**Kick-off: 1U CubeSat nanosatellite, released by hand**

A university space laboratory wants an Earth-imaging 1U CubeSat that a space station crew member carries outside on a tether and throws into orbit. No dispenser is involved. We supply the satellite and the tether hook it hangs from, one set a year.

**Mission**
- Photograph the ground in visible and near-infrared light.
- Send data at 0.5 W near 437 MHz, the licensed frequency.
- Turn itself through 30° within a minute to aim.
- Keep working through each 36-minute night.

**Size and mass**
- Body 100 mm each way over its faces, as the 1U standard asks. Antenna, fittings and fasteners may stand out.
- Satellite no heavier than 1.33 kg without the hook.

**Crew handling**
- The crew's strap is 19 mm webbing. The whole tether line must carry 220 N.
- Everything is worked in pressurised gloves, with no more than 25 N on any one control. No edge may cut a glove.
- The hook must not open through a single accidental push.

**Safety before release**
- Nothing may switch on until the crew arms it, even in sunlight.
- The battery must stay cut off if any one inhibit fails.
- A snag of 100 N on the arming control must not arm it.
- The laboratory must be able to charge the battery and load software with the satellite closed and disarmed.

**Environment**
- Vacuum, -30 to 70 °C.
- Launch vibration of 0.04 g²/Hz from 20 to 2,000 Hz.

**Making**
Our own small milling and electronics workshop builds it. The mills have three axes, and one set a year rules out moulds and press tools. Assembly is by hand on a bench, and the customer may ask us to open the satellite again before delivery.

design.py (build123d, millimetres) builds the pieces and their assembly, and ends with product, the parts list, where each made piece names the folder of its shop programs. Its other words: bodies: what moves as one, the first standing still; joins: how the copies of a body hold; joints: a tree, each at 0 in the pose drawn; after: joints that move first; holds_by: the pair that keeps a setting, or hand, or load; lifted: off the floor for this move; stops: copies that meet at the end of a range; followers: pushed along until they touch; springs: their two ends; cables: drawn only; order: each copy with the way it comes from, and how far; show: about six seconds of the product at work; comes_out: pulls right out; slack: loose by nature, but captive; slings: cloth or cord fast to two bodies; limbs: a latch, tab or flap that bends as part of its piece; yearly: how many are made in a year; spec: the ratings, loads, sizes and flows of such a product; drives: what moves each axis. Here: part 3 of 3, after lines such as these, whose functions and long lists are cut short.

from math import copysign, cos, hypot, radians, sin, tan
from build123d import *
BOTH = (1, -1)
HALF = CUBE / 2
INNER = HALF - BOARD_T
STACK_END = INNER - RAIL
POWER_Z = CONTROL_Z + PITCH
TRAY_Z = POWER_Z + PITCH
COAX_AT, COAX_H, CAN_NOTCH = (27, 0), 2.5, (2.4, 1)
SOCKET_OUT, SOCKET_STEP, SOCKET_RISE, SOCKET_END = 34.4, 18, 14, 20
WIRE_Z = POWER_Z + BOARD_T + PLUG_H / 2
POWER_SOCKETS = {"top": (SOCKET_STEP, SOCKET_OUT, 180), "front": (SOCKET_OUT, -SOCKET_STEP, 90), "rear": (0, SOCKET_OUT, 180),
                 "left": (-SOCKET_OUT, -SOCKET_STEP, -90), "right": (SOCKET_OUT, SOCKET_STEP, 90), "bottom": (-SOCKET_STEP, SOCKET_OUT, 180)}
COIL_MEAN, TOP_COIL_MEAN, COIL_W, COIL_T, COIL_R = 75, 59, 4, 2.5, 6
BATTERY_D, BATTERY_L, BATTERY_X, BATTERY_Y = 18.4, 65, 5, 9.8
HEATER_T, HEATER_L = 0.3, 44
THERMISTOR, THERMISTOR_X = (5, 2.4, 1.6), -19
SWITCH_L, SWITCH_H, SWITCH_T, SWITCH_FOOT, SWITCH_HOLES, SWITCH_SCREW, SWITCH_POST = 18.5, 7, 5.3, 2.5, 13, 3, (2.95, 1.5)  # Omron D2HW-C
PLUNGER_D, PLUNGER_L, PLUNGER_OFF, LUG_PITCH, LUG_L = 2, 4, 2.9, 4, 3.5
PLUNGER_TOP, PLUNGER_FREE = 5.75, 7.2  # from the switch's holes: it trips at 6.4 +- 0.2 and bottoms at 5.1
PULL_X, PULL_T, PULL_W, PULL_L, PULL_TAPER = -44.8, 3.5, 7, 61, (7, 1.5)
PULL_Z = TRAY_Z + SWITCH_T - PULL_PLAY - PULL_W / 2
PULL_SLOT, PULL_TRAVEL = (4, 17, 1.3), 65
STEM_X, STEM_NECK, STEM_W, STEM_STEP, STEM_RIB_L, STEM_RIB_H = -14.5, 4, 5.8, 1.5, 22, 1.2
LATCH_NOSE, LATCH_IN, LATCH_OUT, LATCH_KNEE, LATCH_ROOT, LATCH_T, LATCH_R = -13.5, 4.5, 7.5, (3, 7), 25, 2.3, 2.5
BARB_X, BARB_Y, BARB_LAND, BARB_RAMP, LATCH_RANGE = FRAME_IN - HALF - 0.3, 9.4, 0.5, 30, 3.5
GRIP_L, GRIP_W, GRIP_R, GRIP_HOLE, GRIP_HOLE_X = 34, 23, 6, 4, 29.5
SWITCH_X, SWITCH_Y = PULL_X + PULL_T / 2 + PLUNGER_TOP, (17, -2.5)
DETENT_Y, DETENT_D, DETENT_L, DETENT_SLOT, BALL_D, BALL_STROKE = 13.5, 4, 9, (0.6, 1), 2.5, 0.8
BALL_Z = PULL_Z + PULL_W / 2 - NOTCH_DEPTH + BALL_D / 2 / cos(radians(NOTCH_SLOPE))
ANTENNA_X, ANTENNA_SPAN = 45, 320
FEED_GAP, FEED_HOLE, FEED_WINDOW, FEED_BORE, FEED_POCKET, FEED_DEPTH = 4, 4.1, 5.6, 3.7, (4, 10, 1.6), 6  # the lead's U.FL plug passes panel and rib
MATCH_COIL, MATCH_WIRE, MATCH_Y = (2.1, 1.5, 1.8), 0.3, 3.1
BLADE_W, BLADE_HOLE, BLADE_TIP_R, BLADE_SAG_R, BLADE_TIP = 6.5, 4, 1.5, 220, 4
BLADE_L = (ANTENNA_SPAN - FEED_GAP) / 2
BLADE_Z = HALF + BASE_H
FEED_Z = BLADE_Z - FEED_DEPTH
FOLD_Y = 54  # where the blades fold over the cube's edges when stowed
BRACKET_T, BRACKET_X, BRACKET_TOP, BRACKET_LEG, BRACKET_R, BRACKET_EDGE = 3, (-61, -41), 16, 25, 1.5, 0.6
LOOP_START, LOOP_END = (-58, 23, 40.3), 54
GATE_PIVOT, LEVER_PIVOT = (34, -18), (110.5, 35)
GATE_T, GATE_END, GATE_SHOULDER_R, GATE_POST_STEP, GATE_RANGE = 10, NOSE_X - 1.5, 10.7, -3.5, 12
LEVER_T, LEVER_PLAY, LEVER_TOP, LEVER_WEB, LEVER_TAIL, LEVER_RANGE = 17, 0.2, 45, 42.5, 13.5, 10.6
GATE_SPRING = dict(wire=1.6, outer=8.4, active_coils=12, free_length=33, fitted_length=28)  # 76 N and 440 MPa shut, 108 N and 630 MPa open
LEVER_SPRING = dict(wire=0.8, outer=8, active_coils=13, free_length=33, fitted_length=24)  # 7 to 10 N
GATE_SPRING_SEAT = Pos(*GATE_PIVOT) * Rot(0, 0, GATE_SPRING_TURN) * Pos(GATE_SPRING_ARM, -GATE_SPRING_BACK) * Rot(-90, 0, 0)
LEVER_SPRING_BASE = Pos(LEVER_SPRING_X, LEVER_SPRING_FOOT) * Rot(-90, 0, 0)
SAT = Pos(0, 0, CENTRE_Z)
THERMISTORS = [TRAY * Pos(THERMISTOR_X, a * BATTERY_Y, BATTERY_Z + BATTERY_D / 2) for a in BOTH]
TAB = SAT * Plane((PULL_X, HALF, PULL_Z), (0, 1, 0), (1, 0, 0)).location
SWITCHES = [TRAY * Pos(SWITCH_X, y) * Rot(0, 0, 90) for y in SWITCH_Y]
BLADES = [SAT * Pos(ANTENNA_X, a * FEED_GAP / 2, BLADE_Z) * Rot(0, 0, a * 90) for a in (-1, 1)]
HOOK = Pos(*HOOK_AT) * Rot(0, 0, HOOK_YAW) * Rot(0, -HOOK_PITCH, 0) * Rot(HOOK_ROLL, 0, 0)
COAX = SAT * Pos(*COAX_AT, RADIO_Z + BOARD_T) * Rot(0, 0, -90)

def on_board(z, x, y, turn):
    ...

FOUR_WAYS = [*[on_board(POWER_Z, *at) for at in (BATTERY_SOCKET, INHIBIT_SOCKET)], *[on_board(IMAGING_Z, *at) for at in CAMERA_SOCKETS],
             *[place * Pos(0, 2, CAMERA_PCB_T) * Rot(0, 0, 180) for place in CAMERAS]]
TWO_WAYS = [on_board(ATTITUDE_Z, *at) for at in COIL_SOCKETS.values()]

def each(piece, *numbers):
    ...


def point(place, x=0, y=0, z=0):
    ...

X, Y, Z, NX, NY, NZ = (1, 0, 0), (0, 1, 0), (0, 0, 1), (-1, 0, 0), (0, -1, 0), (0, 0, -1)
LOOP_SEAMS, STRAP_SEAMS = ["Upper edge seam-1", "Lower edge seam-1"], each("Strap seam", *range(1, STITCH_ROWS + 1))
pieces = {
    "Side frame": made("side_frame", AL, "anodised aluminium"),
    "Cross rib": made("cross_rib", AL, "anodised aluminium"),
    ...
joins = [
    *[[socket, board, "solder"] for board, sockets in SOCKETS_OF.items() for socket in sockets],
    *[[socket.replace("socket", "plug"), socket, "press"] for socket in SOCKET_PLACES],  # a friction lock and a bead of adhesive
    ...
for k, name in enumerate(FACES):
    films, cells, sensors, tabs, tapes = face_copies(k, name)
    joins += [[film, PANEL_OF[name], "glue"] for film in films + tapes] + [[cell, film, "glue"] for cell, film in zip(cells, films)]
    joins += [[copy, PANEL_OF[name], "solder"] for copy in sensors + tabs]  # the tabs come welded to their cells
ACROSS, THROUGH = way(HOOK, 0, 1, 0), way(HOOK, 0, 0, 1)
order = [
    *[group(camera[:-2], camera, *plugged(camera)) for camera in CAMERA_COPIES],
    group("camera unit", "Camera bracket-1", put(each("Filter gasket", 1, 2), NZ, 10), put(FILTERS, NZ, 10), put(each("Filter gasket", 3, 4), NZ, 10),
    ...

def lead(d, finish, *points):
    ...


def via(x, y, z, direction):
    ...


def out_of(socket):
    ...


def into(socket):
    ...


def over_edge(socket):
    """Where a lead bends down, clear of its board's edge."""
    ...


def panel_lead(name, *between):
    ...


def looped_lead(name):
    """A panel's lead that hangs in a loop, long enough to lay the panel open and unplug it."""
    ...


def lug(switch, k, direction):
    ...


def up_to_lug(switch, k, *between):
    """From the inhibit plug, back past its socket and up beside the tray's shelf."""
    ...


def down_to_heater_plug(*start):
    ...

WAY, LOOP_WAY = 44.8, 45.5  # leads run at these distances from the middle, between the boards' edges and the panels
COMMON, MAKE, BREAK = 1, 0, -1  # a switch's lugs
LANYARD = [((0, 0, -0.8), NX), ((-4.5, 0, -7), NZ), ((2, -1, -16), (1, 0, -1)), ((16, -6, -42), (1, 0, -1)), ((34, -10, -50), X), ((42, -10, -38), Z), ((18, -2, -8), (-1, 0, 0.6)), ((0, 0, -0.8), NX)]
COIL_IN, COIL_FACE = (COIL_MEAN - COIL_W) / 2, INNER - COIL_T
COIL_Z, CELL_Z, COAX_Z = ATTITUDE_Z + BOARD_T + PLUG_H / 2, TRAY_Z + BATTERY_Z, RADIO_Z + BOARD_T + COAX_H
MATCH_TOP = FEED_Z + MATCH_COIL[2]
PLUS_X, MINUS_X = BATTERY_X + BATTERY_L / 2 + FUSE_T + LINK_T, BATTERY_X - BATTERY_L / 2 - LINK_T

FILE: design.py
# Rails
#   SOLAR X, Y, Z: two cells in series on each face but the cameras', 4.8 V 0.5 A, through a blocking diode and the panel's lead to that axis's charger on the power board,
#     which feeds VBAT with up to 0.45 A at any temperature: sunlight alone runs the computer and the heater
#   SERVICE: 5 V 0.5 A from the service port, up the bus to a fourth charger on the battery's side of the inhibits, which runs from 2 to 43 C only
#   BATTERY: two 18650 cells in parallel, 3.7 V 5.2 Ah, charged to 4.2 V, each behind its own 1.9 A fuse; a twisted pair to the protection and a 2 A resettable fuse on the power board
#   VBAT: from there through the charge guard, which outside 2 to 43 C lets current out of the cells but none in, by a twisted pair through both inhibit switches in series,
#     and back to the converter and the heater
#   +3V3: buck-boost converter on the power board, 2 A, started once VBAT has stood over 2.6 V for 0.2 s; it leaves that board only through current-limiting switches:
#     control board 0.1 A and panel sensors 0.1 A, which retry by themselves; radio 0.85 A, attitude 0.45 A and imaging 0.45 A, which the control board turns on and off
#   GND: meets the structure at the power board's four plated rod holes; spacers, tray and the other boards' plated holes carry it to the ribs, and bare seats and screws on to the frames
#     and tether brackets. The camera bracket is earthed by its screws, on the imaging board
# Loads and inputs
#   three torque coils, 75 mA: one H-bridge each on the attitude board, by the twisted pairs
#   sun and temperature sensors: panel leads, then the bus to the attitude and control boards; 10k at each sun input lets 0.2 mA at most into the attitude board while it is off
#   battery heater, 0.27 A, and the two thermistors: switch, charge guard and converter on the power board, by six of the seven ways of the heater's plug
#   two cameras, 60 mA each: switched 3.3 V and a serial line from the imaging board
#   transmitter, 0.5 W and 0.45 A: on the radio board; a 50 ohm coaxial lead runs from its filter through the ferrite bead, core and braid each through a matching coil to a blade
#   stop: the pull tab, locked in by its latches, presses both inhibit switches, which cuts the battery off; the first also grounds VBAT, by that plug's seventh way, so that sunlight starts no load; the solar chargers still come alive, until a third switch holds them off
# Every panel's leads have a loop, so that it can be laid aside; the switches' lugs are sleeved and the leads tacked down with adhesive
cables = [
    panel_lead("top", via(SOCKET_STEP, WAY, 0, Z), via(SOCKET_STEP, WAY, 29, Z), via(13, 37, 38.5, (-1, -1, 0.5)), via(-4, 29, 41, NX), via(-14, 19, 41, NY), via(-4, 9, 41.5, X),
               via(6, 19, 43, Y), via(12, 31, 44.5, X)),
    panel_lead("bottom", over_edge(on_board(POWER_Z, *POWER_SOCKETS["bottom"])), via(-SOCKET_STEP, LOOP_WAY, -13, NZ), via(-SOCKET_STEP, WAY, -29, NZ), via(-11, 38, -37.5, (1, -0.6, -0.5)), via(10, 34, -40, X), via(19, 25, -40, NY),
               via(10, 16, -40.5, NX), via(-4, 25, -43, (-0.6, 1, 0)), via(-12, 31, -45, NX)),
    panel_lead("front", via(WAY, -24.5, WIRE_Z, NY), via(39.5, -39.5, WIRE_Z + 3.5, (-1, -1, 0.6)), via(32, -WAY, 6, (-0.3, 0, 1)), via(30, -LOOP_WAY, 20, Z), via(23, -LOOP_WAY, 27, NX),
               via(16, -LOOP_WAY, 20, NZ), via(22, -46.5, 6, (1, 0, -1.2)), via(27.5, -46.7, -2, NZ)),
    *[looped_lead(name) for name in ("rear", "left", "right")],
    lead(1, "copper", out_of(TWO_WAYS[0]), over_edge(TWO_WAYS[0]), via(LOOP_WAY, -8, 16, NZ), via(LOOP_WAY, -8, -10, NZ), via(LOOP_WAY, -16, -18, NY), via(LOOP_WAY, -24, -26, NZ), via(INNER - COIL_T / 2, -24, -COIL_IN, NZ)),
    lead(1, "copper", out_of(TWO_WAYS[1]), via(WAY - 1, -24, COIL_Z, NY), via(39, -39.5, COIL_Z + 2, (-1, -1, 0.4)), via(30, -44.2, 28, NX), via(18, -LOOP_WAY, 32, NX), via(-4, -LOOP_WAY, 30, NX),
         via(-10, -LOOP_WAY, 24, NZ), via(-16, -LOOP_WAY, 18, NX), via(-22, -46.5, 25, Z), via(-22, COIL_T / 2 - INNER, COIL_IN, Z)),
    lead(1, "copper", out_of(TWO_WAYS[2]), via(-14, WAY, 21, (-1, 0.2, -0.8)), via(-26, LOOP_WAY, 13, NX), via(-34, LOOP_WAY, 23, Z), via(-24, LOOP_WAY, 32, (1, 0, 0.3)),
         via(-14, 40, 37, (0.5, -1, 0.8)), via(-12, COIL_MEAN / 2, COIL_FACE, Z)),
    *[lead(1.6, "white plastic", out_of(FOUR_WAYS[2 + k]), into(FOUR_WAYS[4 + k])) for k in (0, 1)],
    lead(1.1, "red plastic", via(PLUS_X, 0, CELL_Z, X), via(WAY - 1.5, 0.6, 1, NZ), into(FOUR_WAYS[0])),
    # The black lead comes back between the cans, which are at its own potential, so the pack's current makes no loop under the magnetometer
    lead(1.1, "black plastic", via(MINUS_X, 0, CELL_Z + 1.5, NX), via(MINUS_X - 1.8, 0, CELL_Z + 3.5, Z), via(MINUS_X + 1, 0, CELL_Z + 5.3, X), via(MINUS_X + 12, 0, CELL_Z + 2, X),
         via(PLUS_X - 13, 0, CELL_Z + 2, X), via(PLUS_X, 0, CELL_Z + 5.5, X), via(WAY - 0.5, -0.6, CELL_Z - 1, NZ), via(WAY - 0.5, -0.6, -1, NZ), into(FOUR_WAYS[0])),
    lead(1.1, "red plastic", *up_to_lug(1, BREAK, via(-30, 2, -4.5, (0.3, -1, 0.4)))),
    lead(1.1, "red plastic", lug(1, COMMON, NZ), via(-31.5, sum(SWITCH_Y) / 2, -2, Y), lug(0, BREAK, Z)),
    lead(1.1, "red plastic", *up_to_lug(0, COMMON, via(-29.5, 12, -4.5, (0.3, 1, 0.4)))),
    lead(0.9, "black plastic", *down_to_heater_plug(lug(0, MAKE, NZ), via(-28.5, 10, -3, NY), via(-28, -4, -4.5, NY))),
    lead(1.2, "#d9731a plastic", *down_to_heater_plug(via(BATTERY_X - HEATER_L / 2, 0, TRAY_Z + 1, NX), via(-26, -2, -2.5, (-1, -0.6, -0.8)))),
    *[lead(0.7, "white plastic", *down_to_heater_plug((point(at, -THERMISTOR[0] / 2, 0, 0.8), NX), via(-29.5, a * 4 - 8, 15.5, (-0.6, -0.5, -1)), via(-29.5, -15.5, 3, NZ))) for at, a in zip(THERMISTORS, BOTH)],
    lead(1.13, "#b98a5a plastic", (point(COAX, 3.5, 0, COAX_H - 0.7), NY), via(21, -14, COAX_Z, (-1, -0.7, 0)), via(13, -22, COAX_Z, NY), via(22, -28, COAX_Z, X), via(36, -17, COAX_Z, (1, 1, 0)),
         via(ANTENNA_X - 1, -5, COAX_Z, (0.3, 1, 0)), via(ANTENNA_X, 0, STACK_END, Z), via(ANTENNA_X, 0, FEED_Z + 0.5, Z)),
    *[lead(0.4, "copper", via(ANTENNA_X, 0, FEED_Z + 0.5, Z), via(ANTENNA_X, a * (MATCH_Y - MATCH_COIL[1] / 2), MATCH_TOP - MATCH_WIRE / 2, (0, a, 0))) for a in BOTH],
    *[lead(0.4, "copper", via(ANTENNA_X, a * (MATCH_Y + MATCH_COIL[1] / 2 - MATCH_WIRE), MATCH_TOP, Z), via(ANTENNA_X, a * (FEED_GAP / 2 + 0.5), BLADE_Z, (0, -a, 1))) for a in BOTH],
    # The pull tab's lanyard: a loop of cord for a gloved hand and a tether
    {"d": 2, "finish": "red plastic", "through": [["tab", point(SAT * Pos(PULL_X, HALF + GRIP_HOLE_X, PULL_Z), *at), list(direction)] for at, direction in LANYARD]},
]


def copies_in(steps):
    return [copy for step in steps for copy in (copies_in(step["steps"]) if "steps" in step else step["put"]) if not copy.startswith("@")]


HOOK_COPIES = ["Hook frame-1", "Tether strap-1", *STRAP_SEAMS, "Lap stitching-2", "Gate pin-1", "Lever pin-1", *each("Pin washer", 1, 2), *each("Pin screw", 1, 2), "Gate spring-1", "Lever spring-1"]

BALL_LIFT = round(TRAY_Z + SWITCH_T + BALL_D / 2 - BALL_Z, 2)
LATCHES = {"upper latch": 1, "lower latch": -1}
PINCHED = {name: LATCH_RANGE for name in LATCHES}
TETHER_LOAD = 220  # newtons on an equipment tether
LOOP_SPREAD = radians(35)  # taut, the loop is a triangle, and draws each eye outward and toward the other
EYE_PULL = TETHER_LOAD / 2, round(TETHER_LOAD / 2 * (1 + sin(LOOP_SPREAD)) / cos(LOOP_SPREAD))
MOVING = {"gate": ["Hook gate-1"], "lever": ["Lock lever-1", "Lock finger-1", "Finger screw-1"], "tab": ["Pull tab-1"], "first plunger": ["Switch plunger-1"], "second plunger": ["Switch plunger-2"],
          "ball": ["Detent ball-1"]}
SATELLITE = [copy for copy in copies_in(order) if copy not in sum(MOVING.values(), HOOK_COPIES)]

product = {
    "name": "Chasqui I, 1U CubeSat nanosatellite with tether hook",
    "yearly": 1,
    "pieces": pieces,
    "bodies": {"hook": HOOK_COPIES, "satellite": SATELLITE, **MOVING},
    "drives": [],
    "slings": [[copy, "satellite", "hook"] for copy in ("Tether loop-1", *LOOP_SEAMS)],
    "joins": joins,
    "joints": [
        # Once unhooked and thrown, the cube turns freely and without end about its centre
        {"name": "attitude", "type": "ball", "on": "hook", "moves": "satellite", "at": point(SAT), "axis": Z, "slack": True, "lifted": True},
        {"name": "lock lever", "type": "hinge", "on": "hook", "moves": "lever", "at": point(HOOK, *LEVER_PIVOT), "axis": THROUGH, "range": [0, LEVER_RANGE]},
        {"name": "gate", "type": "hinge", "on": "hook", "moves": "gate", "at": point(HOOK, *GATE_PIVOT), "axis": THROUGH, "range": [0, GATE_RANGE], "after": {"lock lever": LEVER_RANGE}},
        {"name": "pull tab", "type": "slide", "on": "satellite", "moves": "tab", "at": point(TAB), "axis": Y, "range": [0, PULL_TRAVEL], "comes_out": True, "holds_by": ["Detent ball-1", "Pull tab-1"],
         "after": PINCHED},
        {"name": "detent", "type": "slide", "on": "satellite", "moves": "ball", "at": point(SAT, PULL_X, DETENT_Y, BALL_Z), "axis": Z, "range": [round(BALL_LIFT - BALL_STROKE, 2), BALL_LIFT]},
        *[{"name": f"{nth} inhibit", "type": "slide", "on": "satellite", "moves": f"{nth} plunger", "at": point(at, PLUNGER_OFF, PLUNGER_TOP, SWITCH_T / 2), "axis": NX, "range": [0, round(PLUNGER_FREE - PLUNGER_TOP, 2)]}
          for nth, at in zip(("first", "second"), SWITCHES)],
    ],
    "stops": [{"joint": "lock lever", "at": 0, "between": ["Lock finger-1", "Hook frame-1"]}, {"joint": "lock lever", "at": LEVER_RANGE, "between": ["Lock lever-1", "Hook frame-1"]},
              {"joint": "gate", "at": 0, "between": ["Hook gate-1", "Hook frame-1"]}, {"joint": "gate", "at": GATE_RANGE, "between": ["Hook gate-1", "Hook frame-1"]},
              {"joint": "pull tab", "at": 0, "between": ["Pull tab-1", "Rear panel-1"]}],
    "followers": [*[{"joint": f"{nth} inhibit", "between": [f"Switch plunger-{k + 1}", "Pull tab-1"], "toward": 1} for k, nth in enumerate(("first", "second"))],
                  {"joint": "detent", "between": ["Detent ball-1", "Pull tab-1"], "toward": -1}],
    "springs": [{"copy": "Gate spring-1", "from": ["hook", point(HOOK * GATE_SPRING_SEAT, z=GATE_SPRING["fitted_length"])], "to": ["gate", point(HOOK * GATE_SPRING_SEAT)]},
                {"copy": "Lever spring-1", "from": ["hook", point(HOOK * LEVER_SPRING_BASE)], "to": ["lever", point(HOOK * LEVER_SPRING_BASE, z=LEVER_SPRING["fitted_length"])]}],
    # Both fold through 90 degrees; the far one has part of that in its bow
    "limbs": [{"name": "near blade", "of": "Antenna blade-1", "box": [[FOLD_Y - FEED_GAP / 2, -BLADE_W, -1], [BLADE_L + 1, BLADE_W, 1]], "at": point(BLADES[0], FOLD_Y - FEED_GAP / 2), "axis": X, "range": [0, 90]},
              {"name": "far blade", "of": "Bowed antenna blade-1", "box": [[FOLD_Y - FEED_GAP / 2, -BLADE_W, -60], [BLADE_L + 1, BLADE_W, 1]], "at": point(BLADES[1], FOLD_Y - FEED_GAP / 2, 0, -2.7), "axis": NX, "range": [0, 64]},
              *[{"name": name, "of": "Pull tab-1", "box": [[STEM_X, min(a * STEM_NECK, a * GRIP_W), -PULL_T], [LATCH_ROOT - LATCH_R, max(a * STEM_NECK, a * GRIP_W), PULL_T]],
                 "at": point(TAB, LATCH_ROOT - LATCH_R, a * (GRIP_W - LATCH_T) / 2), "axis": [a, 0, 0], "range": [0, LATCH_RANGE]} for name, a in LATCHES.items()]],
    "order": order,
    "cables": cables,
    "show": [{"move": {"near blade": 90, "far blade": 64}, "seconds": 0.6}, {"move": {"near blade": 0, "far blade": 0}, "seconds": 0.5},
             {"move": PINCHED, "seconds": 0.2}, {"move": {"pull tab": PULL_TRAVEL}, "seconds": 0.6},
             {"move": {"lock lever": LEVER_RANGE}, "seconds": 0.4}, {"move": {"gate": GATE_RANGE}, "seconds": 0.5},
             {"move": {"attitude.tilt": 30}, "seconds": 0.9}, {"move": {"attitude.tilt": 0, "attitude.lean": -30}, "seconds": 0.9},
             {"move": {"attitude.lean": 0, "attitude.turn": 30}, "seconds": 0.9}, {"move": {"attitude.turn": 0}, "seconds": 0.6}],
    # Mass: the satellite's 1,000 g, and an estimate of 240 g for the hook and its strap
    # Leads, the boards' copper and coating, and adhesive add about 80 g that no piece carries
    "spec": {"grams": 1240, "volts": 3.7, "watts": 2, "hot": {"Battery heater-1": 30}, "celsius": [-30, 70], "g2_per_hz": 0.04,
             "loads": [{"on": f"{name} tether bracket-1", "newtons": round(hypot(*EYE_PULL)), "way": [-EYE_PULL[0], -a * EYE_PULL[1], 0], "at": point(SAT, BRACKET_X[0] + 2, a * (HALF + BRACKET_T / 2), LOOP_START[2])}
                       for name, a in (("Near", -1), ("Far", 1))]},
}
